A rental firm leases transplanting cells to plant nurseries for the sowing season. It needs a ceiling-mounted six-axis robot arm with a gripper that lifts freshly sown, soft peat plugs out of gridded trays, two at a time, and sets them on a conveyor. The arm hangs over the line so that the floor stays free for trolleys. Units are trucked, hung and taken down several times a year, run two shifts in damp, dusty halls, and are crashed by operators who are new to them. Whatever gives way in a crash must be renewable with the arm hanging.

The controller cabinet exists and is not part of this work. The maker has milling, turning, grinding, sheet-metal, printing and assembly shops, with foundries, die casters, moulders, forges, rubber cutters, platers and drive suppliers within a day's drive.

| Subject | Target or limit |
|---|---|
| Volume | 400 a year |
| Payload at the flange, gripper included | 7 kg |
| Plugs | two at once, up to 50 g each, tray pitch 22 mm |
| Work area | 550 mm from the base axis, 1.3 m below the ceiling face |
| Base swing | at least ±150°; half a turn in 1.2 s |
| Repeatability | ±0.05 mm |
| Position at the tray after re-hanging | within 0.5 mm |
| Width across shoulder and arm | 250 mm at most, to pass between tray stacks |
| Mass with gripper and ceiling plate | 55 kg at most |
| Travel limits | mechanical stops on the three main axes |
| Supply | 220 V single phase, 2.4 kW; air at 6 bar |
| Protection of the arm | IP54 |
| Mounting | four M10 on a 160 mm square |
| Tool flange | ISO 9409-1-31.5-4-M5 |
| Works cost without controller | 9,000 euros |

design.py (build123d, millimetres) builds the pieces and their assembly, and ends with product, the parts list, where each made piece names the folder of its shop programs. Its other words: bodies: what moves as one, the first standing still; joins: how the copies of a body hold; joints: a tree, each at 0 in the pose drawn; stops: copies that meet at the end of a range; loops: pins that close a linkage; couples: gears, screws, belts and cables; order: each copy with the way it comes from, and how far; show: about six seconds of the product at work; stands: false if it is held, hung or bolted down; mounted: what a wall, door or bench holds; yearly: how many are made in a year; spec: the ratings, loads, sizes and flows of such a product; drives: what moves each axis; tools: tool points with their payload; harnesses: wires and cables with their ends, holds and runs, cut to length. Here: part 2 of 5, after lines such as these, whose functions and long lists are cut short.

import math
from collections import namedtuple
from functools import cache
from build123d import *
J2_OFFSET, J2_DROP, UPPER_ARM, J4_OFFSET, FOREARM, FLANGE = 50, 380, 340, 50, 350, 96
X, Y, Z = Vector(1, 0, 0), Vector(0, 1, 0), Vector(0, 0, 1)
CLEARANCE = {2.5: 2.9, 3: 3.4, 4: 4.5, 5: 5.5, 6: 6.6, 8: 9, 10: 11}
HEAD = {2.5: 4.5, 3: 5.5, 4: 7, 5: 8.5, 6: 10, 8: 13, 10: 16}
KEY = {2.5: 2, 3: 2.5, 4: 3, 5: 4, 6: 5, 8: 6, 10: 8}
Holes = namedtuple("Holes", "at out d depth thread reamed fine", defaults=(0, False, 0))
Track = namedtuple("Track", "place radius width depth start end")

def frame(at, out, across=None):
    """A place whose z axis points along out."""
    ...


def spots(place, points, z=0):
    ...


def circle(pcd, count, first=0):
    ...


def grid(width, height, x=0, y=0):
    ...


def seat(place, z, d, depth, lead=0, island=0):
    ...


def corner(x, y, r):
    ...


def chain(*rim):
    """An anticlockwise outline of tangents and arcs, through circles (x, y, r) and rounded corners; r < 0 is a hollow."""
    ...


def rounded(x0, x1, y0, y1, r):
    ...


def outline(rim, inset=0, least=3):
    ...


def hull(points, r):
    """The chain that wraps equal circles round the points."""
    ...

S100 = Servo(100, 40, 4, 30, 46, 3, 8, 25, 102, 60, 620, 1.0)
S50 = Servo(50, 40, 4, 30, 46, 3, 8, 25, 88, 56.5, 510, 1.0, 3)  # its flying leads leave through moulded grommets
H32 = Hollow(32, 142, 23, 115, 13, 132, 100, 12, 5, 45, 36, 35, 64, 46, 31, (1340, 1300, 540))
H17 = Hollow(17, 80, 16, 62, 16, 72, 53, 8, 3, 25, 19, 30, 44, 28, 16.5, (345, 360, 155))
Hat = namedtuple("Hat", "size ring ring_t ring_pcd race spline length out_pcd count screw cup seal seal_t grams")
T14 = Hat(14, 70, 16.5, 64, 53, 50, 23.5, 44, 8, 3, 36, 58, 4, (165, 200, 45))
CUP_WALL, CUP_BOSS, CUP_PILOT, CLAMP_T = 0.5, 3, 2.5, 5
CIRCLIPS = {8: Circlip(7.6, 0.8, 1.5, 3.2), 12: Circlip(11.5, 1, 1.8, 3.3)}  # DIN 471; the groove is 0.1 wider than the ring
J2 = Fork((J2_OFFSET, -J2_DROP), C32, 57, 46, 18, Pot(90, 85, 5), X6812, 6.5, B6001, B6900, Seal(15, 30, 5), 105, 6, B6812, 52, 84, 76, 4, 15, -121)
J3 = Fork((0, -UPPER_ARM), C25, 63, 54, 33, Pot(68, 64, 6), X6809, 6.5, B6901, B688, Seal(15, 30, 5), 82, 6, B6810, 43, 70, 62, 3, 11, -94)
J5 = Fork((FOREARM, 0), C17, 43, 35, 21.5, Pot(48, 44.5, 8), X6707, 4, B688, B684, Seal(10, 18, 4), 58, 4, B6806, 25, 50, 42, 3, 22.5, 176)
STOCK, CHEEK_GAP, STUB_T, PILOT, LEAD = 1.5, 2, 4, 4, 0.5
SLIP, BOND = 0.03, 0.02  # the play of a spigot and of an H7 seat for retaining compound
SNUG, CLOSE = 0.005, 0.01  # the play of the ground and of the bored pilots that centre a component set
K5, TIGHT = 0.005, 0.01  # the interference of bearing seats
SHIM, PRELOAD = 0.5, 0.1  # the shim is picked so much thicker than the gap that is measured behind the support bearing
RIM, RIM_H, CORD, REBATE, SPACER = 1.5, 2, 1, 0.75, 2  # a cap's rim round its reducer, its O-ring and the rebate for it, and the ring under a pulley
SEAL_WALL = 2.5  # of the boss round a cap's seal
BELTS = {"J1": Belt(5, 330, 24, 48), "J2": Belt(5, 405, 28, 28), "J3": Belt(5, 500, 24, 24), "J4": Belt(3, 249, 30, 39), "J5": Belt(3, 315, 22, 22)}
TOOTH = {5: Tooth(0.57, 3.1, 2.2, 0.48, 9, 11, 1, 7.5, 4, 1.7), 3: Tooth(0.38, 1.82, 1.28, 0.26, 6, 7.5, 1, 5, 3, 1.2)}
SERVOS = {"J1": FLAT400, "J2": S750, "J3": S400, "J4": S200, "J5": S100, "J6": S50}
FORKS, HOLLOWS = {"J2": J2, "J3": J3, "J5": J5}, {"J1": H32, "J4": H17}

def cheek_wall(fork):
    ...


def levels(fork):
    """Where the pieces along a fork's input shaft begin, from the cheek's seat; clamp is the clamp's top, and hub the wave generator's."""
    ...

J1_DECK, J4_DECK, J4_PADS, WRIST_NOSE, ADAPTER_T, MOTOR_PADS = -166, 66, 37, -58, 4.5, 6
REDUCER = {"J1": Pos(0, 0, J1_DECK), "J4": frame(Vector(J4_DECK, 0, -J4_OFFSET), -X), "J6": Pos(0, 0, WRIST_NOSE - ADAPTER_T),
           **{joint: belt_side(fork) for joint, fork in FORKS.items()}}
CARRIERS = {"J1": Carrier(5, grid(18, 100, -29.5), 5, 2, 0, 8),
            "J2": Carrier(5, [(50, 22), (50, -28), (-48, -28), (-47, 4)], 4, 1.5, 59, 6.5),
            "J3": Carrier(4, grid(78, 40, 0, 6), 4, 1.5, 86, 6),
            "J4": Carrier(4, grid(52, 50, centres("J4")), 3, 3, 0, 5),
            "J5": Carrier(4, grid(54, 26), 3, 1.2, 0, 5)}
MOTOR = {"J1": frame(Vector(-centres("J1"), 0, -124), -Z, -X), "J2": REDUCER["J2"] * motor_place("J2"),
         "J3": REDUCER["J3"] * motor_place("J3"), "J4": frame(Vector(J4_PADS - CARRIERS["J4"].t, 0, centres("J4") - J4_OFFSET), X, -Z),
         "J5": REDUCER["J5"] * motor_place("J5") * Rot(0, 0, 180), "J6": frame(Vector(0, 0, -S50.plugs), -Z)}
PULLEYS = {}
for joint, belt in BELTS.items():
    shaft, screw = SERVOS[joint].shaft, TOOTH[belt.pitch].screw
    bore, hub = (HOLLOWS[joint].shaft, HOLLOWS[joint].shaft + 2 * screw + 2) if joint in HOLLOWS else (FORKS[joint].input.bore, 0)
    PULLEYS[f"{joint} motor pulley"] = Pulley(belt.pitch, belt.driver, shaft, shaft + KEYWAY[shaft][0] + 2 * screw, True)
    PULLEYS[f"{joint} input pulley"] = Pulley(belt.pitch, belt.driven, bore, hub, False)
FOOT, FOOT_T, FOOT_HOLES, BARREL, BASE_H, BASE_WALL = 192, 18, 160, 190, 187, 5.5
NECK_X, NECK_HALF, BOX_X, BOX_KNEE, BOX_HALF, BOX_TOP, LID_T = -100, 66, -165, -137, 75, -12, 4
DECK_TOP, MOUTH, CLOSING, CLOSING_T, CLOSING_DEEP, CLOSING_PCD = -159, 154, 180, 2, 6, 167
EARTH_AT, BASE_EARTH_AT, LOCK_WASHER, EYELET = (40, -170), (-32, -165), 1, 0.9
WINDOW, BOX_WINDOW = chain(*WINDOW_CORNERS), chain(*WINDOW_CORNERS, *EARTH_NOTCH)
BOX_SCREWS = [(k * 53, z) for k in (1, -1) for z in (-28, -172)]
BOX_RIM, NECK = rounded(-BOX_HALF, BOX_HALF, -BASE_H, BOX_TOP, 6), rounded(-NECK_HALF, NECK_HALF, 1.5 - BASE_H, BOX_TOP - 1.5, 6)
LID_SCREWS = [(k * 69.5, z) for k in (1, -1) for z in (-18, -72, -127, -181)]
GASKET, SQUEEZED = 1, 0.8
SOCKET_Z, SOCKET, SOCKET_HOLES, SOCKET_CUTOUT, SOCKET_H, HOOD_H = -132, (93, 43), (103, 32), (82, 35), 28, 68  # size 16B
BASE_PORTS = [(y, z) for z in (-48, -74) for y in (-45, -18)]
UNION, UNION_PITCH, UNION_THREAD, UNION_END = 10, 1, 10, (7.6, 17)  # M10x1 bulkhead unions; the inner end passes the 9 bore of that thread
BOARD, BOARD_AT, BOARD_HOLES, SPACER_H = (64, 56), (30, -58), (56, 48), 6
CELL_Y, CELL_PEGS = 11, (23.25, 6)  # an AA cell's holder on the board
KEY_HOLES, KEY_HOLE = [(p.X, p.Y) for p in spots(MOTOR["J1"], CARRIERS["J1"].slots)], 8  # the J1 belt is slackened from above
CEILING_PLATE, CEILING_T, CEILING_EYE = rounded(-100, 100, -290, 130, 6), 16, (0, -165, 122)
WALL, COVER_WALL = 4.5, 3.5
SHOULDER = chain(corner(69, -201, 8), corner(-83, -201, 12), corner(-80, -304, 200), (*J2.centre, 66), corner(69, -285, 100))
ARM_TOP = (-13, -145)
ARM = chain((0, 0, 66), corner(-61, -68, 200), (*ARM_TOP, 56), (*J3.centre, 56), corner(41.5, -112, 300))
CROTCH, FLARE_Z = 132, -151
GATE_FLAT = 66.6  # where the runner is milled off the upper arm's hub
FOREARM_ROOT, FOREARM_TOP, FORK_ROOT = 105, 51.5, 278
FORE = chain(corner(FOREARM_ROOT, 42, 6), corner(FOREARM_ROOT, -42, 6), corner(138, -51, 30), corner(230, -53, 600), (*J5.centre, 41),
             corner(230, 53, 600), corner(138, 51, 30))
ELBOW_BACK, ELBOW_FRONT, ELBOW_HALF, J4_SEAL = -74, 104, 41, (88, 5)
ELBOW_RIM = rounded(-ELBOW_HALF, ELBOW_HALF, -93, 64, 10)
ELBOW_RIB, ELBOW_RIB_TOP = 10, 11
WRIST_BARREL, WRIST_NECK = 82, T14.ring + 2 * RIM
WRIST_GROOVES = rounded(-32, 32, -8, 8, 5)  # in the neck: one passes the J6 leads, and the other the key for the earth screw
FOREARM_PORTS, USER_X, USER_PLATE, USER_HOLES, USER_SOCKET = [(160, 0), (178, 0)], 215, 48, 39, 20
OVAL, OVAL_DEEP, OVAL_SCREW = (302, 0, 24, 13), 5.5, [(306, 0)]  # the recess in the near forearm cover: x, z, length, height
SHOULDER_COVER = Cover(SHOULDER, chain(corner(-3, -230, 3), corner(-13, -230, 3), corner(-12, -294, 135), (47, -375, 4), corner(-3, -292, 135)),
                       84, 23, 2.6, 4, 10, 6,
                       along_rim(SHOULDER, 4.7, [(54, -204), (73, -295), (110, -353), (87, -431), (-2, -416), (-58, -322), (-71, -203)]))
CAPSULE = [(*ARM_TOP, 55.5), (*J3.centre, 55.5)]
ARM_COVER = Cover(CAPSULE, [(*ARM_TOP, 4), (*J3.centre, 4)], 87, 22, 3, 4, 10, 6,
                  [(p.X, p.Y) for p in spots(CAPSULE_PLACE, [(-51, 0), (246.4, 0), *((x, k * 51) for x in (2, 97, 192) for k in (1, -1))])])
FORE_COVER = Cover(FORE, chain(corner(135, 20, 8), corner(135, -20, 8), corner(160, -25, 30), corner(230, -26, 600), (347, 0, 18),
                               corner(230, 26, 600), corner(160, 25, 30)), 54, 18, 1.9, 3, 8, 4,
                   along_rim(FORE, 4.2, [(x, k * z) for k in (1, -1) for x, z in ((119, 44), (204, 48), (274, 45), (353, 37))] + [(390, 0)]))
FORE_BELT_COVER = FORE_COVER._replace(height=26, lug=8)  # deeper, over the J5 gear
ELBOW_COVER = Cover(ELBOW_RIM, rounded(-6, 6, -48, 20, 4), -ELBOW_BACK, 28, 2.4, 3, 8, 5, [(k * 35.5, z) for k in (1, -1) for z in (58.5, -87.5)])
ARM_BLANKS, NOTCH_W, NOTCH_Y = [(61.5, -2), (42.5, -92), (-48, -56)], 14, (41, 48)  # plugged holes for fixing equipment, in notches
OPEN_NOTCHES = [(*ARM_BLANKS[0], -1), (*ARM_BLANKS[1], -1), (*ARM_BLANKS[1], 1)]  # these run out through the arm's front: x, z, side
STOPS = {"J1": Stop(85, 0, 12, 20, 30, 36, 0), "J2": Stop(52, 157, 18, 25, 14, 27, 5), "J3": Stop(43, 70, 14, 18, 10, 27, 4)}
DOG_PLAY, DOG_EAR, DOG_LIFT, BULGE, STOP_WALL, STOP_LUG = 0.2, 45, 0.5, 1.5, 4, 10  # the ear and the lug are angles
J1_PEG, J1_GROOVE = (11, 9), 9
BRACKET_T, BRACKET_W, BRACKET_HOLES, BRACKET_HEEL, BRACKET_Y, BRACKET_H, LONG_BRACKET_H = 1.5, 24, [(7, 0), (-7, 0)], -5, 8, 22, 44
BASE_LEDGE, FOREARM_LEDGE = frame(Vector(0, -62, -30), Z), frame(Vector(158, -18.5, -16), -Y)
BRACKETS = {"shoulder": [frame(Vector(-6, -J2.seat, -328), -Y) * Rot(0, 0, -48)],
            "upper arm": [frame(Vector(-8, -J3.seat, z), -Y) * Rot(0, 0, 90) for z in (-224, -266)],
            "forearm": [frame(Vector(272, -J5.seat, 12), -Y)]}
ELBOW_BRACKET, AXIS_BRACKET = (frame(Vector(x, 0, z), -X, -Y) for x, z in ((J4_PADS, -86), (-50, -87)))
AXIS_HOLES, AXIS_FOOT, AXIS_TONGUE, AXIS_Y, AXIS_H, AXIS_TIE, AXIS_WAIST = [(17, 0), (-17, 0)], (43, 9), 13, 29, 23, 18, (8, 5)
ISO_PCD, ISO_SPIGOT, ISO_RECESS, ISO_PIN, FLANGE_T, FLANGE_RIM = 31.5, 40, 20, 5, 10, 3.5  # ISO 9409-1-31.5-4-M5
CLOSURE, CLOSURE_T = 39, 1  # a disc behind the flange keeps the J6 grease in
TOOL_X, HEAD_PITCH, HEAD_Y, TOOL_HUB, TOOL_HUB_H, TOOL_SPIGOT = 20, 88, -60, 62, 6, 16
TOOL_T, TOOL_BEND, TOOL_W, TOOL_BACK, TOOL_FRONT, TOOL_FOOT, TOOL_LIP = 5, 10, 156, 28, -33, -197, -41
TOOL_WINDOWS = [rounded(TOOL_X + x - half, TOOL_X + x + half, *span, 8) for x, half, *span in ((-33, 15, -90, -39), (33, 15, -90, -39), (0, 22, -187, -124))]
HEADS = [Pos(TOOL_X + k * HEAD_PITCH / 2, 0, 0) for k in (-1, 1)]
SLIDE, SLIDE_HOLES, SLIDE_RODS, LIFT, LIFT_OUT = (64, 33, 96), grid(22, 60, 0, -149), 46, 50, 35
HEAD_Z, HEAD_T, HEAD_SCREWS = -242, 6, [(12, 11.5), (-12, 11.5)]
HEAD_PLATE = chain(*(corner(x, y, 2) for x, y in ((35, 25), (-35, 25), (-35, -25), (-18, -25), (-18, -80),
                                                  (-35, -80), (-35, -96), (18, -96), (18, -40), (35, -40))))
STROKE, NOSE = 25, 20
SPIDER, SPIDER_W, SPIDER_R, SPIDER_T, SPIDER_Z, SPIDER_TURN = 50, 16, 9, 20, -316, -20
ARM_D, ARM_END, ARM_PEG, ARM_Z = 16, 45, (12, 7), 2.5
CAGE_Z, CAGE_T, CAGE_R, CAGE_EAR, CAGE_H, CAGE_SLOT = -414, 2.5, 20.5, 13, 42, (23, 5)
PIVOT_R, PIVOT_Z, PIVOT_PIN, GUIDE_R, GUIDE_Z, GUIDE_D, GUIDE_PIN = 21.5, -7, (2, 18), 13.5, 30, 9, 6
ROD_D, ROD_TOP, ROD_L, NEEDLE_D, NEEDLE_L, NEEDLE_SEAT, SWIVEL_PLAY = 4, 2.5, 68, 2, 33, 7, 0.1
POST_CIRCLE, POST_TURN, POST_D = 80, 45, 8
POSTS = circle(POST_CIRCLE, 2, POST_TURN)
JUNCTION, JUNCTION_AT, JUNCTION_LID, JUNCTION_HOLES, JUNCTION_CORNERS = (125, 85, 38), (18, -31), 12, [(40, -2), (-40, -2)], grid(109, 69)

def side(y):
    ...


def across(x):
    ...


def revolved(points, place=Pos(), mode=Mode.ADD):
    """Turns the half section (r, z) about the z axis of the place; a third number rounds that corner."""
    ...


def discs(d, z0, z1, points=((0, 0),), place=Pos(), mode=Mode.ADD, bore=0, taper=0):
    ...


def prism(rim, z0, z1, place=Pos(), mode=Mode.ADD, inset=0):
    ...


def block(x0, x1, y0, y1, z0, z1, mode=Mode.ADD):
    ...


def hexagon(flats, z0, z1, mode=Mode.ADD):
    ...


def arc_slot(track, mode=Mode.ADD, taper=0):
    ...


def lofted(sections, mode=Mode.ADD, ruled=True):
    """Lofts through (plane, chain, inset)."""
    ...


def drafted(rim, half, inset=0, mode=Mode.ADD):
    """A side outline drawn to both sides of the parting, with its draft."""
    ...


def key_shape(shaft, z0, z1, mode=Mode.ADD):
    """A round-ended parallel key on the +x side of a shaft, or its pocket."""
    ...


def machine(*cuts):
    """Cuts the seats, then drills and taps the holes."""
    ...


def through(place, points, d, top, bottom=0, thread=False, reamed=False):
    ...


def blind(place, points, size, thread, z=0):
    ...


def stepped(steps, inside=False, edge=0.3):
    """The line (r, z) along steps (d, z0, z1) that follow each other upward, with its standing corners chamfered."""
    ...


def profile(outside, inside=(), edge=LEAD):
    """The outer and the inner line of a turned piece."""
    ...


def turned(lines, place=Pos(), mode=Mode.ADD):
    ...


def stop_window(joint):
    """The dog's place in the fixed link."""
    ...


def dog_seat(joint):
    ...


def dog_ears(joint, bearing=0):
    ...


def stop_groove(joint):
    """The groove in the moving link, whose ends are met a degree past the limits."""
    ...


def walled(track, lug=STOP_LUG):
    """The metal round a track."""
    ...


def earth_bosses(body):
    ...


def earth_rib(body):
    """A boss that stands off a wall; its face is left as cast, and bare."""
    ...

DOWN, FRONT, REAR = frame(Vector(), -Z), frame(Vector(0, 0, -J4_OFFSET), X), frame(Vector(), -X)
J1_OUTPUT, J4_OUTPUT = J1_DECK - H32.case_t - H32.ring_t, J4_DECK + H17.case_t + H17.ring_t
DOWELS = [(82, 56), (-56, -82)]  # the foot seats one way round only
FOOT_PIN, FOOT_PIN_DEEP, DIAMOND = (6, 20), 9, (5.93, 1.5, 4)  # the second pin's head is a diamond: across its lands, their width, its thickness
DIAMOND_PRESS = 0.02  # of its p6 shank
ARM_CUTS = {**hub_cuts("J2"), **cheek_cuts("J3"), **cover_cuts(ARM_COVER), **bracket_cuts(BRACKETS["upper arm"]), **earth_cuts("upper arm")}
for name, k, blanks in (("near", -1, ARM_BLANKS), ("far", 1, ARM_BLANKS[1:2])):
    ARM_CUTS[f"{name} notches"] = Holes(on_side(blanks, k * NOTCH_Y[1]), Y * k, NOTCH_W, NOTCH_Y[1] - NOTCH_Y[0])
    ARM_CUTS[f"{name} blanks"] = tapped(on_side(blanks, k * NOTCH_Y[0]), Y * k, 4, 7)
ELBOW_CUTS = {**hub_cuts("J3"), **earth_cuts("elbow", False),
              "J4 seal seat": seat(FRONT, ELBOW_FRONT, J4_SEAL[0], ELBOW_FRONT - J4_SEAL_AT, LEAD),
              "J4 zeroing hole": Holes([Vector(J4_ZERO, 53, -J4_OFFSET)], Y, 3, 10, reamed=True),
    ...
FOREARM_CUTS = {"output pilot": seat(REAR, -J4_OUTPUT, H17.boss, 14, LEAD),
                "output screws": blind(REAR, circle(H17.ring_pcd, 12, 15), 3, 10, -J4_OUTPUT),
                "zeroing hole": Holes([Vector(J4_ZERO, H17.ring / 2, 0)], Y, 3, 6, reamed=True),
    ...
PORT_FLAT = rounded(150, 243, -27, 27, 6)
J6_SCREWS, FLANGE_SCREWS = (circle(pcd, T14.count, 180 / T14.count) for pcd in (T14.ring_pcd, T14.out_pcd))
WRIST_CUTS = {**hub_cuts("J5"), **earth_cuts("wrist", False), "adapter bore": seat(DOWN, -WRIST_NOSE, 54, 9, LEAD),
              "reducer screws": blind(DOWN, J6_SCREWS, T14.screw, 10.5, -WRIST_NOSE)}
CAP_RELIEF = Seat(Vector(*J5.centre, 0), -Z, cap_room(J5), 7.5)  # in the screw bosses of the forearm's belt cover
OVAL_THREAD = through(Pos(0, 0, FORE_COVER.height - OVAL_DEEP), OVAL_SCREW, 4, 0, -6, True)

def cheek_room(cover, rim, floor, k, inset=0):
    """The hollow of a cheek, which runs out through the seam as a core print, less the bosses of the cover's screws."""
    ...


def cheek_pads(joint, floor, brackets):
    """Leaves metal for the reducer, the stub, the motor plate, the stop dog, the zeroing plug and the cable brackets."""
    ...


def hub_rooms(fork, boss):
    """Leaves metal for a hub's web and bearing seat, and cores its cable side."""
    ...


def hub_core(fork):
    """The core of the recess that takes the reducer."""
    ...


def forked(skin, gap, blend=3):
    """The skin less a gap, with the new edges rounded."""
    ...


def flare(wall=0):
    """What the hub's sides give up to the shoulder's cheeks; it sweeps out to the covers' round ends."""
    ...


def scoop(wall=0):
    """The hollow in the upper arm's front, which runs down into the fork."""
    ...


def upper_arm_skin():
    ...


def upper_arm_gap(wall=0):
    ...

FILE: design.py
@cache
def upper_arm_room():
    floor = J3.seat - 2
    with BuildPart() as room:
        drafted(ARM, floor - 5, WALL - 0.3)
        add(flare(WALL), mode=Mode.SUBTRACT)
        prism(hull([(ARM_TOP[0], ARM_TOP[1] - 0.5), (ARM_TOP[0] + 0.4, ARM_TOP[1] - 7)], 48.5), 30, floor + 2, side(0).location)
        block(-100, 100, -100, 100, -420, CROTCH - UPPER_ARM + 5.5, Mode.SUBTRACT)
        add(scoop(WALL), mode=Mode.SUBTRACT)
        for k in (1, -1):
            add(cheek_room(ARM_COVER, CAPSULE, floor, k, WALL - 0.8))
        prism(rounded(-32, 32, -33, 33, 5), -12 - MOTOR_PADS, -MOTOR_PADS, MOTOR["J3"])
        cheek_pads("J3", floor, BRACKETS["upper arm"])
        earth_bosses("upper arm")
        hub_rooms(J2, 132)
        arc_slot(walled(stop_groove("J2")), Mode.SUBTRACT)
        discs(22, 28, 47, ARM_BLANKS, side(0).location, Mode.SUBTRACT)
        discs(22, -47, -28, ARM_BLANKS[1:2], side(0).location, Mode.SUBTRACT)
    return room.part


def make_upper_arm():
    with BuildPart() as arm:
        add(forked(upper_arm_skin(), upper_arm_gap()))
        add([scoop(), upper_arm_room()], mode=Mode.SUBTRACT)
        block(-20, 20, -J2.half, J2.half, GATE_FLAT, GATE_FLAT + 5, Mode.SUBTRACT)
        machine(*ARM_CUTS.values())
        for x, z, k in OPEN_NOTCHES:
            block(x, x + NOTCH_W, k * NOTCH_Y[0], k * NOTCH_Y[1], z - NOTCH_W / 2, z + NOTCH_W / 2, Mode.SUBTRACT)
        for track in (stop_groove("J2"), dog_seat("J3"), stop_window("J3")):
            arc_slot(track, Mode.SUBTRACT)
    return arm.part


# ---------------------------------------------------------------- elbow
def elbow_shape(wall, front):
    """The J4 barrel, which narrows toward the back, and the hump over the J4 servo."""
    def section(half, foot):
        return chain(corner(half, -9, 5), corner(half - 7, -2.5, 5), corner(0, -1.5, 200), corner(7 - half, -2.5, 5), corner(-half, -9, 5),
                     corner(-half, foot + 11, 5), corner(11 - half, foot, 5), corner(0, foot - 1, 200), corner(half - 11, foot, 5), corner(half, foot + 11, 5))

    rows = ((ELBOW_BACK, ELBOW_HALF + 2, -96), (-25, 53, -97.5), (front, 53, -97.5))
    with BuildPart() as shape:
        drafted(chain(corner(54, 64, 5), corner(-90, 64, 5), corner(-90, -93, 5), corner(74, -93, 5), corner(74, 26, 90)), ELBOW_HALF - wall, wall)
        fillet([e for f in shape.faces().filter_by(Axis.Y) for e in f.edges()], 2.5 if wall else 4.5)
        block(-120, ELBOW_BACK, -60, 60, -120, 90, Mode.SUBTRACT)
        lofted([(across(x), section(half, foot), wall) for x, half, foot in rows])
    return shape.part


@cache
def elbow_skin():
    with BuildPart() as skin:
        add(elbow_shape(0, ELBOW_FRONT))
        revolved([(0, -J3.half), (53, -J3.half), (54.5, 1.5 - J3.half), (55.7, 0), (54.5, J3.half - 1.5), (53, J3.half), (0, J3.half)], frame(Vector(), Y))
        foot = [e for e in skin.edges() if all(50 < p.X < 80 and -3 < p.Z < -1 and abs(p.Y) < ELBOW_HALF + 1 for p in e.vertices())]
        fillet(foot, 5)  # the hump blends into the barrel
        drafted(rounded(70, ELBOW_FRONT + 10, -5, ELBOW_RIB_TOP, 1), ELBOW_RIB / 2)
        block(ELBOW_FRONT, ELBOW_FRONT + 20, -20, 20, -20, 20, Mode.SUBTRACT)
    return skin.part


@cache
def elbow_room():
    with BuildPart() as room:
        add(elbow_shape(WALL, J4_DECK))
        block(J4_DECK - 9, 120, -60, 60, -120, -1, Mode.SUBTRACT)
        prism(ELBOW_RIM, ELBOW_BACK - 25, ELBOW_BACK + 5, across(0).location, inset=5)
        discs(9, ELBOW_BACK - STOCK, ELBOW_BACK + 14, ELBOW_COVER.points, across(0).location, Mode.SUBTRACT)
        hub_rooms(J3, 104)
        arc_slot(walled(stop_groove("J3")), Mode.SUBTRACT)
        revolved([(0, 50), (22, 50), (22, J4_DECK + 3.5), (39.5, J4_DECK + 3.5), (39.5, ELBOW_FRONT + 25), (0, ELBOW_FRONT + 25)], FRONT)
        discs(11, CARRIERS["J4"].t - STOCK, 26, CARRIERS["J4"].slots, MOTOR["J4"], Mode.SUBTRACT)
        discs(10, -22, STOCK, BRACKET_HOLES, ELBOW_BRACKET, Mode.SUBTRACT)
        discs(8, 0, STOCK, AXIS_HOLES, AXIS_BRACKET, Mode.SUBTRACT)
        for x, y in AXIS_HOLES:
            prism([(x, y, 4), (x, y - 10, 4)], -12, 0, AXIS_BRACKET, Mode.SUBTRACT)
        earth_rib("elbow")
    return room.part


def make_elbow():
    with BuildPart() as elbow:
        add(elbow_skin())
        add([elbow_room(), hub_core(J3)], mode=Mode.SUBTRACT)
        machine(*ELBOW_CUTS.values())
        arc_slot(stop_groove("J3"), Mode.SUBTRACT)
    return elbow.part


# ---------------------------------------------------------------- forearm and wrist
@cache
def forearm_skin():
    with BuildPart() as skin:
        drafted(FORE, FORE_COVER.seam)
        block(90, FOREARM_ROOT, -60, 60, -60, 60, Mode.SUBTRACT)
        turned(profile([(H17.ring, J4_OUTPUT, FOREARM_ROOT + 3)]), frame(Vector(), X))
    return skin.part


def fork_gap(wall=0):
    """The room in which the wrist swings, scooped back above and below."""
    half = J5.half + CHEEK_GAP + wall
    with BuildPart() as gap:
        lofted([(Plane.XY.offset(z), rounded(x - wall, 440, -half, half, 22 + wall), 0)
                for z, x in ((-80, FORK_ROOT - 46), (-20, FORK_ROOT), (20, FORK_ROOT), (80, FORK_ROOT - 46))])
        drafted(rounded(200, 415, -72, 72, 6), 60, mode=Mode.INTERSECT)
    return gap.part


@cache
def forearm_room():
    floor = J5.seat - 1.5
    middle = chain(corner(112, 38, 4), corner(112, -38, 4), corner(140, -45, 25), corner(275, -43, 4), corner(275, 43, 4), corner(134, 43, 25))
    with BuildPart() as room:
        prism(middle, WALL - floor, floor - WALL, side(0).location)
        add(fork_gap(5.5), mode=Mode.SUBTRACT)
        prism(rounded(113, 250, -37, 37, 8), 0, floor + 2, side(0).location)
        prism(rounded(113, 186, -37, 37, 8), -floor - 2, 0, side(0).location)
        prism(rounded(-22, 22, -22, 22, 4), -12 - MOTOR_PADS, -MOTOR_PADS, MOTOR["J5"])
        discs(S100.square + 2, -S100.length, -S100.length / 2, place=MOTOR["J5"])
        for k in (1, -1):
            add(cheek_room(FORE_COVER, FORE, floor, k, 3.6))
        cheek_pads("J5", floor, BRACKETS["forearm"])
        earth_bosses("forearm")
        prism(rounded(-12, 12, -32, 5, 3), -9, STOCK, FOREARM_LEDGE, Mode.SUBTRACT)
    return room.part


def make_forearm():
    with BuildPart() as forearm:
        add(forked(forearm_skin(), fork_gap()))
        add(forearm_room(), mode=Mode.SUBTRACT)
        prism(PORT_FLAT, FOREARM_TOP, FOREARM_TOP + 5, mode=Mode.SUBTRACT)
        machine(*FOREARM_CUTS.values())
    return forearm.part


@cache
def wrist_skin():
    r = WRIST_BARREL / 2
    with BuildPart() as skin:
        revolved([(0, -J5.half), (r - 1, -J5.half), (r, 1 - J5.half), (r + 0.8, 0), (r, J5.half - 1), (r - 1, J5.half), (0, J5.half)], frame(Vector(), Y))
        discs(WRIST_NECK, WRIST_NOSE, 0)
        block(-50, 50, -J5.half, J5.half, WRIST_NOSE, 50, Mode.INTERSECT)
    return skin.part


@cache
def wrist_room():
    with BuildPart() as room:
        discs(51, WRIST_NOSE - 25, 0)
        discs(WRIST_BARREL - 8, -27, 27, place=frame(Vector(), Y))
        prism(WRIST_GROOVES, WRIST_NOSE - 5, 0)
        hub_rooms(J5, 78)
        earth_rib("wrist")
    return room.part


def make_wrist():
    with BuildPart() as wrist:
        add(wrist_skin())
        add(wrist_room(), mode=Mode.SUBTRACT)
        machine(*WRIST_CUTS.values())
    return wrist.part


# ---------------------------------------------------------------- covers: the rim lies on z = 0
def dome(cover, wall=0):
    sections = []
    for turn in range(0, 91, 6):
        t = math.radians(turn)
        f = 0.94 * (1 - math.cos(t)) ** (cover.full / 2) + 0.06 * turn / 90
        rim = [tuple(a + (b - a) * f for a, b in zip(low, high)) for low, high in zip(cover.rim, cover.crown)]
        sections.append((Plane.XY.offset((cover.height - wall) * math.sin(t)), rim, 1.08 * wall * (1 - f)))
    with BuildPart() as shape:
        lofted(sections, ruled=False)
    return shape.part


def cover_holes(cover, hand=1):
    points = [(x, hand * y) for x, y in cover.points]
    return through(Pos(), points, cover.notch, cover.height, cover.lug), through(Pos(), points, CLEARANCE[cover.screw], cover.lug)


def recess(cover, oval, wall=0):
    x, y, length, width = oval
    slot = [(x + k * (length - width) / 2, y, width / 2) for k in (-1, 1)]
    lofted([(Plane.XY.offset(cover.height - OVAL_DEEP - wall), slot, 1 - wall), (Plane.XY.offset(cover.height + 1), slot, -0.2 - wall)], Mode.SUBTRACT)


def cover_skin(cover, oval=None):
    with BuildPart() as skin:
        add(dome(cover))
        if oval:
            recess(cover, oval)
    return skin.part


def cover_room(cover, oval=None):
    with BuildPart() as room:
        add(dome(cover, COVER_WALL))
        discs(cover.notch + 6.4, cover.height, -1, cover.points, mode=Mode.SUBTRACT, taper=2)
        if oval:
            recess(cover, oval, COVER_WALL)
            discs(11, cover.height, cover.height - OVAL_DEEP - OVAL_THREAD.depth, OVAL_SCREW, mode=Mode.SUBTRACT, taper=2)
    return room.part


def side_cover(cover, oval=None, hand=1):
    with BuildPart() as shell:
        add(cover_skin(cover, oval))
        add(cover_room(cover, oval), mode=Mode.SUBTRACT)
        machine(*cover_holes(cover))
        if hand < 0:
            mirror(about=Plane.XZ, mode=Mode.REPLACE)
    return shell.part


def make_shoulder_cable_cover():
    return side_cover(SHOULDER_COVER)


def make_shoulder_belt_cover():
    return side_cover(SHOULDER_COVER, hand=-1)


@cache
def make_upper_arm_cover():
    return side_cover(ARM_COVER)


def make_forearm_cable_cover():
    with BuildPart() as shell:
        add(side_cover(FORE_COVER, OVAL))
        machine(OVAL_THREAD)
    return shell.part


def make_forearm_belt_cover():
    with BuildPart() as shell:
        add(side_cover(FORE_BELT_COVER))
        machine(CAP_RELIEF)
    return shell.part


def make_elbow_cover():
    return side_cover(ELBOW_COVER)


def gasket(rim, points, screw, width=4):
    with BuildPart() as sheet:
        with BuildSketch():
            add(Face(outline(rim, 0.2)))
            add(Face(outline(rim, width)), mode=Mode.SUBTRACT)
            with Locations(*points):
                Circle(screw + 2)
            add(Face(outline(rim, 0.3)), mode=Mode.INTERSECT)
            with Locations(*points):
                Circle(CLEARANCE[screw] / 2, mode=Mode.SUBTRACT)
        extrude(amount=GASKET)
    return sheet.part


@cache
def make_shoulder_gasket():
    return gasket(SHOULDER, SHOULDER_COVER.points, SHOULDER_COVER.screw)


@cache
def make_upper_arm_gasket():
    return gasket(CAPSULE, ARM_COVER.points, ARM_COVER.screw)


@cache
def make_forearm_gasket():
    return gasket(FORE, FORE_COVER.points, FORE_COVER.screw)


def make_elbow_gasket():
    return gasket(ELBOW_RIM, ELBOW_COVER.points, ELBOW_COVER.screw)


def make_lid_gasket():
    return gasket(BOX_RIM, LID_SCREWS, 4)


def make_box_gasket():
    with BuildPart() as sheet:
        prism(NECK, 0, GASKET, inset=0.2)
        prism(BOX_WINDOW, 0, GASKET, mode=Mode.SUBTRACT, inset=-0.2)
        discs(CLEARANCE[5], 0, GASKET, BOX_SCREWS, mode=Mode.SUBTRACT)
    return sheet.part


def make_closing_gasket():
    with BuildPart() as sheet:
        discs(CLOSING, 0, GASKET, bore=MOUTH + 3)
        discs(CLEARANCE[4], 0, GASKET, circle(CLOSING_PCD, 6, 30), mode=Mode.SUBTRACT)
    return sheet.part


def make_socket_gasket():
    with BuildPart() as sheet:
        with BuildSketch():
            RectangleRounded(USER_PLATE, USER_PLATE, 4)
            Circle(FOREARM_CUTS["socket hole"].d / 2, mode=Mode.SUBTRACT)
            with GridLocations(USER_HOLES, USER_HOLES, 2, 2):
                Circle(CLEARANCE[3] / 2, mode=Mode.SUBTRACT)
        extrude(amount=GASKET)
    return sheet.part


CEILING_CUTS = {"bolt holes": through(Pos(), grid(FOOT_HOLES, FOOT_HOLES), 10, 0, CEILING_T, True),
                "dowel holes": through(Pos(), DOWELS, 6, 0, CEILING_T, reamed=True)}


def make_ceiling_plate():
    x, y, d = CEILING_EYE
    with BuildPart() as plate:
        prism(CEILING_PLATE, 0, CEILING_T)
        discs(d, 0, CEILING_T, [(x, y), (0, 0)], mode=Mode.SUBTRACT)
        discs(30, 0, CEILING_T, KEY_HOLES, mode=Mode.SUBTRACT)
        machine(*CEILING_CUTS.values())
    return plate.part


def make_closing_plate():
    with BuildPart() as plate:
        with BuildSketch():
            Circle(CLOSING / 2)
            with PolarLocations(CLOSING_PCD / 2, 6, 30):
                Circle(CLEARANCE[4] / 2, mode=Mode.SUBTRACT)
            with Locations(*KEY_HOLES):
                Circle(KEY_HOLE / 2, mode=Mode.SUBTRACT)
        extrude(amount=CLOSING_T)
    return plate.part


LID_CUTS = {"socket screws": through(Pos(), grid(*SOCKET_HOLES, 0, SOCKET_Z), 4, 0, LID_T, True),
            "spacers": through(Pos(), grid(*BOARD_HOLES, *BOARD_AT), 3, 0, LID_T, True),
            "earth screw": through(Pos(), [EARTH_AT], 4, 0, LID_T, True)}


def make_rear_lid():
    w, h = SOCKET_CUTOUT
    with BuildPart() as lid:
        prism(BOX_RIM, 0, LID_T)
        prism(rounded(-w / 2, w / 2, SOCKET_Z - h / 2, SOCKET_Z + h / 2, 3), 0, LID_T, mode=Mode.SUBTRACT)
        discs(CLEARANCE[4], 0, LID_T, LID_SCREWS, mode=Mode.SUBTRACT)
        discs(UNION + 0.5, 0, LID_T, BASE_PORTS, mode=Mode.SUBTRACT)
        machine(*LID_CUTS.values())
    return lid.part


USER_T = 3
USER_CUTS = {"socket screws": through(Pos(), grid(USER_SOCKET, USER_SOCKET), 2.5, USER_T, 0, True)}


def make_socket_plate():
    with BuildPart() as plate:
        with BuildSketch():
            RectangleRounded(USER_PLATE, USER_PLATE, 4)
            Circle(9, mode=Mode.SUBTRACT)
            with GridLocations(USER_HOLES, USER_HOLES, 2, 2):
                Circle(CLEARANCE[3] / 2, mode=Mode.SUBTRACT)
        extrude(amount=USER_T)
        machine(*USER_CUTS.values())
    return plate.part


def make_flange_closure():
    with BuildPart() as disc:
        discs(CLOSURE - 0.4, 0, CLOSURE_T)
    return disc.part


def carrier_cuts(joint):
    servo = SERVOS[joint]
    return {"servo screws": through(Pos(), circle(servo.pcd, 4, 45), servo.screw, 0, CARRIERS[joint].t, True)}


def motor_plate(joint):
    """At a hollow unit the plate is an open fork, through which the belt is led onto the input pulley, seen and gauged."""
    servo, carrier = SERVOS[joint], CARRIERS[joint]
    slot_ends = [(x + dx, y + dy) for x, y in carrier.slots for dx, dy in circle(2 * carrier.travel, 2, carrier.slant)]
    with BuildPart() as plate:
        with BuildSketch():
            add(Face(outline(hull([*circle(servo.pcd + 1, 4, 45), *slot_ends], carrier.margin))))
            Circle(servo.pilot / 2 + 0.15, mode=Mode.SUBTRACT)
            with Locations(*carrier.slots):
                SlotCenterToCenter(2 * carrier.travel, CLEARANCE[carrier.screw], carrier.slant, mode=Mode.SUBTRACT)
            if joint in HOLLOWS:
                axis = (MOTOR[joint].inverse() * REDUCER[joint]).position.X
                SlotCenterPoint((2 * axis, 0), (axis, 0), PULLEYS[f"{joint} input pulley"].hub + 2 * carrier.travel + 1, mode=Mode.SUBTRACT)
        extrude(amount=carrier.t)
        machine(*carrier_cuts(joint).values())
    return plate.part


def tie_window(top):
    return rounded(-6, 6, top - 10, top - 4, 1.5)


def bent_strip(width, heel, y, height):
    t = BRACKET_T
    with BuildSketch(Plane.YZ) as section:
        Polygon((heel, 0), (y + t, 0), (y + t, height), (y, height), (y, t), (heel, t), align=None)
        for point, r in (((y + t, 0), 2 * t), ((y, t), t)):
            fillet(section.vertices().sort_by_distance(point)[0], r)
    extrude(section.sketch, width / 2, both=True)


@cache
def bracket(height):
    with BuildPart() as angle:
        bent_strip(BRACKET_W, BRACKET_HEEL, BRACKET_Y, height)
        prism(tie_window(height), -BRACKET_Y - BRACKET_T, 0, side(0).location, Mode.SUBTRACT)
        discs(CLEARANCE[3], 0, BRACKET_T, BRACKET_HOLES, mode=Mode.SUBTRACT)
    return angle.part


def make_cable_bracket():
    return bracket(BRACKET_H)


def make_long_cable_bracket():
    return bracket(LONG_BRACKET_H)


def waist_notches(middle):
    width, length = AXIS_WAIST
    return [rounded(*sorted((k * width / 2, k * AXIS_TONGUE)), middle - length / 2, middle + length / 2, 1) for k in (1, -1)]


def make_axis_cable_bracket():
    with BuildPart() as angle:
        with BuildSketch():
            RectangleRounded(*AXIS_FOOT, 3)
        extrude(amount=BRACKET_T)
        bent_strip(AXIS_TONGUE, 0, AXIS_Y, AXIS_H)
        for notch in waist_notches(AXIS_TIE):
            prism(notch, -AXIS_Y - BRACKET_T, 0, side(0).location, Mode.SUBTRACT)
        discs(CLEARANCE[3], 0, BRACKET_T, AXIS_HOLES, mode=Mode.SUBTRACT)
    return angle.part


def make_battery_board():
    with BuildPart() as board:
        with BuildSketch():
            Rectangle(*BOARD)
            with GridLocations(*BOARD_HOLES, 2, 2):
                Circle(1.6, mode=Mode.SUBTRACT)
            with Locations(*[(k * CELL_PEGS[0], CELL_Y - k * CELL_PEGS[1]) for k in (1, -1)]):
                Circle(1.3, mode=Mode.SUBTRACT)
        extrude(amount=1.6)
    return board.part


# ---------------------------------------------------------------- stops: the origin is on the joint's axis, and the tooth lies on +x
def dog_body(joint):
    stop = STOPS[joint]
    depth = stop.depth + (cheek_wall(FORKS[joint]) + CHEEK_GAP - DOG_LIFT if joint in FORKS else 0)
    return Track(Pos(), stop.radius, stop.width - DOG_PLAY, depth, -stop.reach, stop.reach)


def dog_strap(joint):
    stop = STOPS[joint]
    t = 2 * stop.screw - 3
    return Track(Pos(0, 0, t), stop.radius, stop.width - 4, t, -DOG_EAR, DOG_EAR)


def dog_holes(joint):
    return through(Pos(), dog_ears(joint), CLEARANCE[STOPS[joint].screw], dog_strap(joint).depth)


def stop_dog(joint):
    stop, body = STOPS[joint], dog_body(joint)
    with BuildPart() as dog:
        arc_slot(body)
        block(0, 2 * stop.radius, -stop.tooth / 2, stop.tooth / 2, -body.depth, 0, Mode.INTERSECT)
        if joint in FORKS:
            arc_slot(body._replace(depth=cheek_wall(FORKS[joint])))
            arc_slot(dog_strap(joint))
            machine(dog_holes(joint))
        else:
            discs(J1_PEG[0], 0, J1_PEG[1], [(stop.radius, 0)])
    return dog.part

def stop_buffer(joint):
    stop, width = STOPS[joint], STOPS[joint].width - BULGE
    with BuildPart() as buffer:
        arc_slot(dog_body(joint)._replace(place=Pos(0, 0, stop.depth), depth=stop.depth))
        discs(2 * stop.radius + width, 0, stop.depth, mode=Mode.INTERSECT, bore=2 * stop.radius - width)
        block(0, 2 * stop.radius, stop.tooth / 2, stop.radius, 0, stop.depth, Mode.INTERSECT)
    return buffer.part


def make_j1_stop_dog():
    return stop_dog("J1")


def make_j1_stop_buffer():
    return stop_buffer("J1")


def make_j2_stop_dog():
    return stop_dog("J2")


def make_j2_stop_buffer():
    return stop_buffer("J2")


def make_j3_stop_dog():
    return stop_dog("J3")


def make_j3_stop_buffer():
    return stop_buffer("J3")


# ---------------------------------------------------------------- turned pieces of the joints
Turned = namedtuple("Turned", "lines cuts", defaults=({},))


def turned_piece(piece):
    with BuildPart() as part:
        turned(piece.lines)
        machine(*piece.cuts.values())
    return part.part


def pot(fork, grinding=0):
    """Its outside is the spigot in the cheek and the lip seal's track."""
    cup, main, z = fork.cup, fork.main, levels(fork)
    foot, recess = z.cup - main.width, z.spline - CUP_PILOT - 0.3
    return Turned(profile([(fork.pot.d - BOND + grinding, foot, 0), (cup.flange, 0, z.spline)],
                          [(main.outer - TIGHT - grinding, foot, z.cup), (main.outer - 2.4, z.cup, z.cup + 1.5), (fork.pot.bore, z.cup + 1.5, recess),
                           (cup.pilot + SNUG - grinding, recess, z.spline)], 0.3),
                  {"screw holes": through(Pos(), circle(cup.pcd, cup.count, fork.first), CLEARANCE[cup.screw], z.spline)})


def cup_clamp(fork, grinding=0):
    cup, pilot, z = fork.cup, fork.pilot, levels(fork)
    foot, under, floor = z.cup - PILOT, z.clamp - CLAMP_T, z.clamp - pilot.width
    return Turned(profile([(cup.bore - SNUG + grinding, foot, under), (cup.boss, under, z.clamp)],
                          [(pilot.outer - 2, foot, floor), (pilot.outer + CLOSE - grinding, floor, z.clamp)], 0.3),
                  {"screw holes": through(Pos(), circle(cup.out_pcd, cup.out_count), CLEARANCE[cup.out_screw], z.clamp, under)})


def o_ring_bore(unit):
    return unit.race + 3 if isinstance(unit, Hat) else unit.cup + 3


def seal_boss(fork):
    return fork.input_seal.outer + 2 * SEAL_WALL


def input_cap(fork):
    cup, bearing, seal, boss, z = fork.cup, fork.input, fork.input_seal, seal_boss(fork), levels(fork)
    foot, back, top, step = z.cap - RIM_H, z.cap + fork.cap_t, z.spacer + 1.2, z.seal + seal.width
    return Turned(profile([(boss, z.seal, foot), (cup.flange + 2 * RIM, foot, back), (bearing.outer + 7, back, top)], [(bearing.outer - 2, z.seal, top)], 0.3),
                  {"rim": seat(DOWN, -foot, cup.flange + CLOSE, RIM_H, 0, boss + 0.4),
                   "rebate": seat(DOWN, -z.cap, o_ring_bore(cup) + 2 * CORD, REBATE, 0, boss + 0.8),
                   "seal seat": seat(DOWN, -z.seal, seal.outer, seal.width, LEAD),
                   "bearing seat": seat(DOWN, -step, bearing.outer - TIGHT, z.spacer - step),
                   "screw holes": through(Pos(), circle(cup.pcd, cup.count, fork.first), CLEARANCE[cup.screw], back, z.cap),
                   "grease holes": through(Pos(), circle(cup.cup - 2 * cup.screw - 2, 2, fork.belt_way + 90), cup.screw, back, z.bearing, True)})


PILOT_FLOAT, END_WASHERS = 0.5, {3: (3.2, 12, 1), 4: (4.3, 16, 1.5)}
END_PLAY = 0.1  # the pilot bearing's shim is picked so much thinner than the room that is measured under it


def shaft_sizes(joint):
    """Where the input shaft's pulley ends, and the size of the screw that draws pulley, spacer and bearing against the collar."""
    tooth = TOOTH[BELTS[joint].pitch]
    return levels(FORKS[joint]).pulley + tooth.face, tooth.screw


def shaft_keys(joint):
    """Where the wave generator's key and the pulley's key begin and end."""
    z, (end, _) = levels(FORKS[joint]), shaft_sizes(joint)
    return {name: (low + 0.5, low + 0.5 + (high - low - 1) // 2 * 2) for name, low, high in (("cam", z.hub, z.collar), ("pulley", z.pulley, end))}


def input_shaft(joint, grinding=0):
    fork, (end, screw) = FORKS[joint], shaft_sizes(joint)
    d, pilot, z, top = fork.input.bore, fork.pilot, levels(fork), end - 0.3
    neck, nose = z.clamp + PILOT_FLOAT, z.hub - 2.5
    return Turned(profile([(pilot.bore + K5 + grinding, neck - pilot.width, neck), (min(pilot.ring, d) - 0.2, neck, nose), (d + K5 + grinding, nose, z.collar),
                           (fork.input_seal.shaft + grinding, z.collar, z.bearing), (d + K5 + grinding, z.bearing, z.spacer), (d - BOND, z.spacer, top)], edge=0.3),
                  {"end screw": blind(Pos(), [(0, 0)], screw, 2 * screw + 2, top)})


def circlip_groove(fork):
    """Its diameter and its two ends."""
    clip, hub = CIRCLIPS[fork.input.bore], levels(fork).hub
    return clip.groove, hub - clip.t - 0.1, hub


def keyed_shaft(joint):
    d, keys, (groove, *ends) = FORKS[joint].input.bore, shaft_keys(joint), circlip_groove(FORKS[joint])
    with BuildPart() as shaft:
        add(turned_piece(input_shaft(joint)))
        discs(d + 1, *ends, mode=Mode.SUBTRACT, bore=groove)
        key_shape(d, *keys["cam"], Mode.SUBTRACT)
        key_shape(d, keys["pulley"][0], keys["pulley"][1] + d / 2, Mode.SUBTRACT)
    return shaft.part


def pulley_spacer(fork):
    return fork.input.bore + 0.1, fork.input.ring - 0.2, SPACER


def pilot_shim(fork):
    return fork.pilot.outer - 2, fork.pilot.outer - 0.2, PILOT_FLOAT - END_PLAY


def stub_shim(fork):
    return fork.support.bore + 0.2, fork.support.ring - 1.4, SHIM + PRELOAD


def stub(fork, grinding=0):
    bearing, nose, shoulder = fork.support, fork.half - fork.seat - fork.support.width, fork.half - fork.seat + SHIM
    return Turned(profile([(bearing.bore + TIGHT + grinding, nose, shoulder), (bearing.ring - 1 - SNUG + grinding, shoulder, 0), (fork.stub_flange, 0, STUB_T)],
                          [(fork.stub_bore, nose, STUB_T)]),
                  {"screw holes": through(Pos(), circle(fork.stub_pcd, 4, 45), CLEARANCE[fork.stub_screw], STUB_T)})


TUBE_T, TUBE_PLAY, BOSS_H = 3, 0.7, 2
BUSH_D, BUSH_GRIP, BUSH_BORE, BUSH_FLARE, BUSH_PRESS = 22, 6, 16, 2.5, 0.08
BUSH_L = BUSH_GRIP + BUSH_FLARE + 1
CABLE_BUSH = Turned((stepped([(BUSH_D, 0, BUSH_L)]),
                     [*stepped([(H17.bore - TUBE_PLAY - BUSH_PRESS, 0, BUSH_GRIP), (BUSH_BORE, BUSH_GRIP, BUSH_L)], True)[:-2],
                      (BUSH_BORE / 2, BUSH_L - BUSH_FLARE), (BUSH_BORE / 2 + BUSH_FLARE, BUSH_L)]))


def tube_length(unit):
    return unit.case_t + unit.ring_t + BOSS_H + unit.reach + 10


def cable_tube(unit, nose=0):
    d, foot, top = unit.bore - TUBE_PLAY, -TUBE_T - nose, tube_length(unit)
    return Turned(profile([*[(d, foot, -TUBE_T)] * bool(nose), (unit.tube_pcd + 9, -TUBE_T, 0), (d, 0, top)], [(unit.passage, foot, top)], 0.3),
                  {"screw holes": through(Pos(), circle(unit.tube_pcd, 3, 60), CLEARANCE[3], -TUBE_T)})


J6_FACE, J6_FOOT = MOTOR["J6"].position.Z - WRIST_NOSE, -ADAPTER_T - RIM_H
J6_ADAPTER = Turned(profile([(WRIST_NECK, J6_FOOT, 0), (WRIST_CUTS["adapter bore"].d - SLIP, 0, J6_FACE)],
                            [(T14.ring + SLIP, J6_FOOT, -ADAPTER_T), (o_ring_bore(T14) + 2 * CORD, -ADAPTER_T, REBATE - ADAPTER_T),
                             (S50.pilot + SLIP, REBATE - ADAPTER_T, J6_FACE)], 0.3),
                    {"screw holes": through(Pos(), J6_SCREWS, CLEARANCE[T14.screw], 0, -ADAPTER_T),
                     "servo screws": through(Pos(), circle(S50.pcd, 4, 45), S50.screw, J6_FACE, REBATE - ADAPTER_T, True),
                     "zeroing hole": Holes([Vector(0, WRIST_NECK / 2, -ADAPTER_T / 2)], Y, 2, 3)})  # a two-pin gauge spans it and the flange's
TOOL_FLANGE = Turned(profile([(ISO_SPIGOT, 0, FLANGE_T - FLANGE_RIM), (T14.spline + 2 * RIM, FLANGE_T - FLANGE_RIM, FLANGE_T + RIM_H)],
                             [(ISO_RECESS, 0, FLANGE_T - CLOSURE_T), (CLOSURE, FLANGE_T - CLOSURE_T, FLANGE_T),
                              (T14.spline + SLIP, FLANGE_T, FLANGE_T + RIM_H)], 0.3),
                     {"head reliefs": through(Pos(), FLANGE_SCREWS, 6, 0, FLANGE_T - FLANGE_RIM),
                      "screw holes": through(Pos(), FLANGE_SCREWS, CLEARANCE[T14.screw], FLANGE_T - FLANGE_RIM, FLANGE_T),
                      "tool screws": through(Pos(), circle(ISO_PCD, 4, 45), 5, 0, FLANGE_T - CLOSURE_T, True),
                      "pin hole": through(Pos(), circle(ISO_PCD, 1), ISO_PIN, 0, FLANGE_T - CLOSURE_T, reamed=True),
                      "zeroing hole": Holes([Vector(0, T14.spline / 2 + RIM, FLANGE_T - FLANGE_RIM / 2)], Y, 2, 3)})

# ---------------------------------------------------------------- the tool's pieces
BRACKET_PLAY = 0.15  # of the spigot in the bracket, so that the dowel beside it enters too
TOOL_ADAPTER = Turned(profile([(TOOL_SPIGOT - BRACKET_PLAY, -TOOL_HUB_H - 4, -TOOL_HUB_H), (TOOL_HUB, -TOOL_HUB_H, 0), (ISO_RECESS - SLIP, 0, 4)],
                              [(10, -TOOL_HUB_H - 4, 4)]),
                      {"screw holes": through(Pos(), circle(ISO_PCD, 4, 45), CLEARANCE[5], 0, -TOOL_HUB_H),
                       "pin hole": through(Pos(), circle(ISO_PCD, 1), ISO_PIN, 0, -TOOL_HUB_H, reamed=True)})
POST_L = HEAD_Z - HEAD_T - CAGE_Z - CAGE_T
POST = Turned(profile([(POST_D, 0, POST_L)], edge=0.3), {"upper screw": blind(Pos(), [(0, 0)], 4, 9, POST_L), "lower screw": blind(DOWN, [(0, 0)], 4, 9)})
PEG_END = SPIDER / 2 - ARM_PEG[1]
SPIDER_ARM = Turned(profile([(ARM_PEG[0] - SLIP, PEG_END, SPIDER / 2), (ARM_D, SPIDER / 2, ARM_END)],
                            [(ARM_PEG[0] - 3, PEG_END, SPIDER / 2 + 2), (ARM_D - 3, SPIDER / 2 + 2, ARM_END)], 0.3))
# A guide's origin is on its rod's axis, and a rod's is on its pin.
GUIDE_END = CAGE_R + CAGE_T + SWIVEL_PLAY / 2
NEEDLE_GUIDE = Turned(profile([(GUIDE_D, -GUIDE_D / 2, CAGE_R - SWIVEL_PLAY / 2), (GUIDE_PIN - 0.05, CAGE_R - SWIVEL_PLAY / 2, GUIDE_END)], edge=0.2),
                      {"screw": blind(Pos(), [(0, 0)], 3, 6.5, GUIDE_END), "rod": Holes([X * GUIDE_D / 2], X, ROD_D + 0.1, GUIDE_D)})
NEEDLE_ROD = Turned(profile([(ROD_D, -ROD_L, ROD_TOP)], edge=0.3),
                    {"needle": Holes([-Z * ROD_L], -Z, NEEDLE_D + 0.1, NEEDLE_SEAT), "pin": Holes([Y * ROD_D / 2], Y, PIVOT_PIN[0] + 0.1, ROD_D)})
NEEDLE = Turned(([(0.2, 0), (NEEDLE_D / 2, 4), (NEEDLE_D / 2, NEEDLE_L - 0.2), (NEEDLE_D / 2 - 0.2, NEEDLE_L)], []))
HEAD_CUTS = {"slide screws": through(Pos(), HEAD_SCREWS, CLEARANCE[5], HEAD_T), "post screws": through(Pos(0, HEAD_Y), POSTS, CLEARANCE[4], HEAD_T)}
QUARTERS = [Rot(0, 0, 90 * k) for k in range(4)]
ARMS = [quarter * frame(Z * ARM_Z, X) for quarter in QUARTERS]
PIVOTS = [quarter * frame(Vector(PIVOT_R, 0, PIVOT_Z), Y) for quarter in QUARTERS]
SWIVELS = [quarter * frame(Vector(GUIDE_R, 0, GUIDE_Z), -Y) for quarter in QUARTERS]
SLIT, SLIT_END = ROD_D + 0.2, 15
SPIDER_RIM = chain(*(corner(*tuple(spots(quarter, [(x, y)])[0])[:2], r) for quarter in QUARTERS
                     for x, y, r in ((SPIDER / 2, SPIDER_W / 2, 1), (SPIDER_W / 2, SPIDER_W / 2, SPIDER_R), (SPIDER_W / 2, SPIDER / 2, 1))))
SPIDER_CUTS = {"stud": through(Pos(), [(0, 0)], 6, SPIDER_T / 2, -SPIDER_T / 2, True),
               **{f"arm {k}": through(arm, [(0, 0)], ARM_PEG[0], SPIDER / 2, PEG_END - 0.5, reamed=True) for k, arm in enumerate(ARMS, 1)},
               **{f"pin {k}": through(pin, [(0, 0)], PIVOT_PIN[0], SPIDER_W / 2, -SPIDER_W / 2, reamed=True) for k, pin in enumerate(PIVOTS, 1)}}
JUNCTION_PLACE = frame(Vector(JUNCTION_AT[0], TOOL_FRONT - TOOL_T, JUNCTION_AT[1]), -Y)
TOOL_CUTS = {"box screws": through(JUNCTION_PLACE, JUNCTION_HOLES, 4, 0, -TOOL_T, True),
             "tool screws": through(Pos(0, 0, -TOOL_HUB_H), circle(ISO_PCD, 4, 45), CLEARANCE[5], 0, -TOOL_T),
             "spigot hole": through(Pos(0, 0, -TOOL_HUB_H), [(0, 0)], TOOL_SPIGOT, 0, -TOOL_T, reamed=True),
             "pin hole": through(Pos(0, 0, -TOOL_HUB_H), circle(ISO_PCD, 1), ISO_PIN, 0, -TOOL_T, reamed=True)}
SLIDE_SCREWS = [(head.position.X + x, z) for head in HEADS for x, z in SLIDE_HOLES]


def make_tool_bracket():
    top, t = -TOOL_HUB_H, TOOL_T
    outer, inner = [(TOOL_BACK + t, top), (TOOL_FRONT - t, top)], [(TOOL_FRONT, top - t), (TOOL_BACK, top - t)]
    with BuildPart() as angle:
        with BuildSketch(across(TOOL_X)) as section:
            Polygon(*outer, (TOOL_FRONT - t, TOOL_LIP), (TOOL_FRONT, TOOL_LIP), *inner, (TOOL_BACK, TOOL_FOOT), (TOOL_BACK + t, TOOL_FOOT), align=None)
            for points, r in ((outer, TOOL_BEND + t), (inner, TOOL_BEND)):
                fillet([section.vertices().sort_by_distance(p)[0] for p in points], r)
        extrude(amount=TOOL_W / 2, both=True)
        for window in TOOL_WINDOWS:
            prism(window, -t, 0, side(TOOL_BACK).location, Mode.SUBTRACT)
        discs(CLEARANCE[5], -t, 0, SLIDE_SCREWS, side(TOOL_BACK).location, Mode.SUBTRACT)
        machine(*TOOL_CUTS.values())
    return angle.part


@cache
def make_head_plate():
    with BuildPart() as plate:
        prism(HEAD_PLATE, 0, HEAD_T)
        discs(NOSE + 0.5, 0, HEAD_T, [(0, HEAD_Y)], mode=Mode.SUBTRACT)
        machine(*HEAD_CUTS.values())
    return plate.part


@cache
def make_spider():
    with BuildPart() as hub:
        with BuildSketch():
            add(Face(outline(SPIDER_RIM)))
            with PolarLocations(SPIDER / 2, 4):
                SlotCenterToCenter(SPIDER - 2 * SLIT_END, SLIT, mode=Mode.SUBTRACT)
        extrude(amount=SPIDER_T / 2, both=True)
        machine(*SPIDER_CUTS.values())
        for arm in ARMS:  # the drill's point behind each reamed seat
            revolved([(0, PEG_END - 5.5), *((ARM_PEG[0] / 2, z) for z in (PEG_END - 2, PEG_END)), (0, PEG_END)], arm, Mode.SUBTRACT)
    return hub.part


CAGE_EYES = [through(swivel, [(0, 0)], GUIDE_PIN, CAGE_R + CAGE_T, CAGE_R, reamed=True) for swivel in SWIVELS]
CAGE_BEND, EAR_CORNER = CAGE_R - CAGE_T, 5


def cage_floor():
    """Up to the ears' bends. Its cross of slots strips the plug off the needles."""
    posts, relief = circle(POST_CIRCLE, 2, POST_TURN - SPIDER_TURN), GUIDE_R - CAGE_EAR / 2 - CAGE_T
    foot = chain(corner(24, 44, 6), corner(-relief, 44, 6), corner(-relief, 15, 1), corner(13, 15, 1), corner(13, 24, 1), corner(24, 24, 2))
    with BuildSketch() as floor:
        Rectangle(2 * CAGE_BEND - 4, 2 * CAGE_BEND - 4)
        with PolarLocations(0, 4), Locations((GUIDE_R, -CAGE_BEND)):
            Rectangle(CAGE_EAR, CAGE_BEND + relief, align=(Align.CENTER, Align.MIN))
        with PolarLocations(0, 2):
            add(Face(outline(foot)))
        with PolarLocations(0, 2, angular_range=180):
            SlotOverall(*CAGE_SLOT, mode=Mode.SUBTRACT)
        with Locations(*posts):
            Circle(CLEARANCE[4] / 2, mode=Mode.SUBTRACT)
    return floor.sketch


@cache
def make_cage():
    t, outer = CAGE_T, CAGE_R + CAGE_T
    with BuildPart() as ear:
        with BuildSketch(across(GUIDE_R)):
            add(Face(outline(rounded(-outer, 0, 0, 2 * CAGE_H, 2 * t))))
            add(Face(outline(rounded(-CAGE_R, 0, t, 2 * CAGE_H, t))), mode=Mode.SUBTRACT)
        extrude(amount=CAGE_EAR, both=True)
        prism(rounded(GUIDE_R - CAGE_EAR / 2, GUIDE_R + CAGE_EAR / 2, -CAGE_H, CAGE_H, EAR_CORNER), CAGE_BEND, outer + 1, side(0).location, Mode.INTERSECT)
    with BuildPart() as cage:
        extrude(cage_floor(), t, dir=Z)
        with PolarLocations(0, 4):
            add(ear.part)
        machine(*CAGE_EYES)
    return cage.part


def make_j1_motor_plate():
    return motor_plate("J1")


def make_j1_cable_tube():
    return turned_piece(cable_tube(H32))


def make_j2_motor_plate():
    return motor_plate("J2")


def make_j2_input_cap():
    return turned_piece(input_cap(J2))


def make_j2_input_shaft():
    return keyed_shaft("J2")


def make_j2_pot():
    return turned_piece(pot(J2))


def make_j2_cup_clamp():
    return turned_piece(cup_clamp(J2))


def make_j2_stub():
    return turned_piece(stub(J2))


def make_j3_motor_plate():
    return motor_plate("J3")


def make_j3_input_cap():
    return turned_piece(input_cap(J3))


def make_j3_input_shaft():
    return keyed_shaft("J3")


def make_j3_pot():
    return turned_piece(pot(J3))


def make_j3_cup_clamp():
    return turned_piece(cup_clamp(J3))


def make_j3_stub():
    return turned_piece(stub(J3))


def make_j4_motor_plate():
    return motor_plate("J4")


def make_j4_cable_tube():
    return turned_piece(cable_tube(H17, BUSH_GRIP))


def make_j4_cable_bush():
    outside, inside = CABLE_BUSH.lines
    with BuildPart() as bush:
        revolved([*outside, (BUSH_BORE / 2, BUSH_L, BUSH_FLARE), *inside[-3::-1]])
    return bush.part


def make_j5_motor_plate():
    return motor_plate("J5")


def make_j5_input_cap():
    return turned_piece(input_cap(J5))


def make_j5_input_shaft():
    return keyed_shaft("J5")


def make_j5_pot():
    return turned_piece(pot(J5))


def make_j5_cup_clamp():
    return turned_piece(cup_clamp(J5))


def make_j5_stub():
    return turned_piece(stub(J5))


def make_j6_adapter():
    return turned_piece(J6_ADAPTER)


def make_tool_flange():
    return turned_piece(TOOL_FLANGE)


def make_tool_adapter():
    return turned_piece(TOOL_ADAPTER)


@cache
def make_post():
    return turned_piece(POST)


@cache
def make_spider_arm():
    return turned_piece(SPIDER_ARM)


@cache
def make_needle_guide():
    return turned_piece(NEEDLE_GUIDE)


@cache
def make_needle_rod():
    return turned_piece(NEEDLE_ROD)


@cache
def make_needle():
    return turned_piece(NEEDLE)


# ---------------------------------------------------------------- bought pieces
@cache
def make_cap_screw(size, length):
    r, head, edge = size / 2, HEAD[size] / 2, 0.1 * size
    with BuildPart() as screw:
        revolved([(0, -length), (r - edge, -length), (r, edge - length), (r, 0), (head, 0), (head, size - edge), (head - edge, size), (0, size)])
        hexagon(KEY[size], 0.45 * size, size, Mode.SUBTRACT)
    return screw.part


@cache
def make_button_screw(size, length):
    r, high = size / 2, 0.55 * size
    with BuildPart() as screw:
        with BuildSketch(Plane.XZ):
            with BuildLine():
                Polyline((0.4 * size, high), (0, high), (0, -length), (0.8 * r, -length), (r, 0.2 * r - length), (r, 0), (1.9 * r, 0), (1.9 * r, 0.15 * high))
                RadiusArc((0.4 * size, high), (1.9 * r, 0.15 * high), size)
            make_face()
        revolve(axis=Axis.Z)
        hexagon(0.625 * size, 0.2 * size, high, Mode.SUBTRACT)
    return screw.part


@cache
def make_set_screw(size, length):
    with BuildPart() as screw:
        revolved([(0, -length), (0.39 * size, -length), (size / 2, 0.12 * size - length), (size / 2, 0), (0, 0)])
        hexagon(size / 2, -0.39 * length, 0, Mode.SUBTRACT)
    return screw.part


@cache
def make_nut(size, flats, height):
    with BuildPart() as nut:
        hexagon(flats, 0, height)
        discs(size, 0, height, mode=Mode.SUBTRACT)
    return nut.part


@cache
def make_blind_grommet():
    return turned_piece(Turned(profile([(KEY_HOLE + 1.5, -1.5, 0), (KEY_HOLE + 0.4, 0, CLOSING_T), (KEY_HOLE + 4, CLOSING_T, CLOSING_T + 1.5)], edge=0.3)))


def make_breather():
    with BuildPart() as plug:
        hexagon(12, 0, 4)
        discs(8, -6, 0, bore=4)
    return plug.part


@cache
def make_air_plug():
    return turned_piece(Turned(profile([(4, -12, 2), (6, 2, 14)], edge=0.3)))


@cache
def make_dowel(d, length):
    return turned_piece(Turned(profile([(d, 0, length)], edge=min(LEAD, d / 10))))


def make_diamond_pin():
    """Its head is relieved along x, the way to the round dowel."""
    (d, length), (head, land, thick) = FOOT_PIN, DIAMOND
    with BuildPart() as pin:
        turned(profile([(d + DIAMOND_PRESS, 0, FOOT_PIN_DEEP), (head, FOOT_PIN_DEEP, length)]))
        with BuildSketch(Plane.XY.offset(FOOT_PIN_DEEP)):
            with PolarLocations(0, 2):
                Polygon((land / 2, head / 2), (thick / 2, 0), (land / 2, -head / 2), (d, -head / 2), (d, head / 2), align=None)
        extrude(amount=length, mode=Mode.SUBTRACT)
    return pin.part


@cache
def make_ring(bore, outer, width):
    with BuildPart() as ring:
        discs(outer, 0, width, bore=bore)
    return ring.part


def make_key(joint, name):
    with BuildPart() as key:
        key_shape(FORKS[joint].input.bore, *shaft_keys(joint)[name])
    return key.part


@cache
def make_circlip(shaft):
    groove, t, band, lug = CIRCLIPS[shaft]
    eyes = [(-(groove + lug) / 2, k * (lug / 2 + 0.3)) for k in (1, -1)]
    with BuildPart() as clip:
        discs(groove + 2 * band, 0, t, bore=groove)
        block(-shaft, 0, -lug / 2, lug / 2, 0, t, Mode.SUBTRACT)
        discs(lug, 0, t, eyes)
        discs(lug / 2.5, 0, t, eyes, mode=Mode.SUBTRACT)
    return clip.part


def ball_row(bearing, play=0, mode=Mode.ADD):
    r, z, half = bearing.ring / 2 + 0.5 - play, bearing.width / 2, 0.5 + bearing.width / 10
    revolved([(r, z - half), (r, z + half), (r - half, z)], mode=mode)


def make_inner_ring(bearing):
    with BuildPart() as ring:
        discs(bearing.ring, 0, bearing.width, bore=bearing.bore)
        ball_row(bearing, 0.05, Mode.SUBTRACT)
    return ring.part


def make_outer_ring(bearing):
    with BuildPart() as ring:
        discs(bearing.outer, 0, bearing.width, bore=bearing.ring + 0.1)
        ball_row(bearing)
    return ring.part
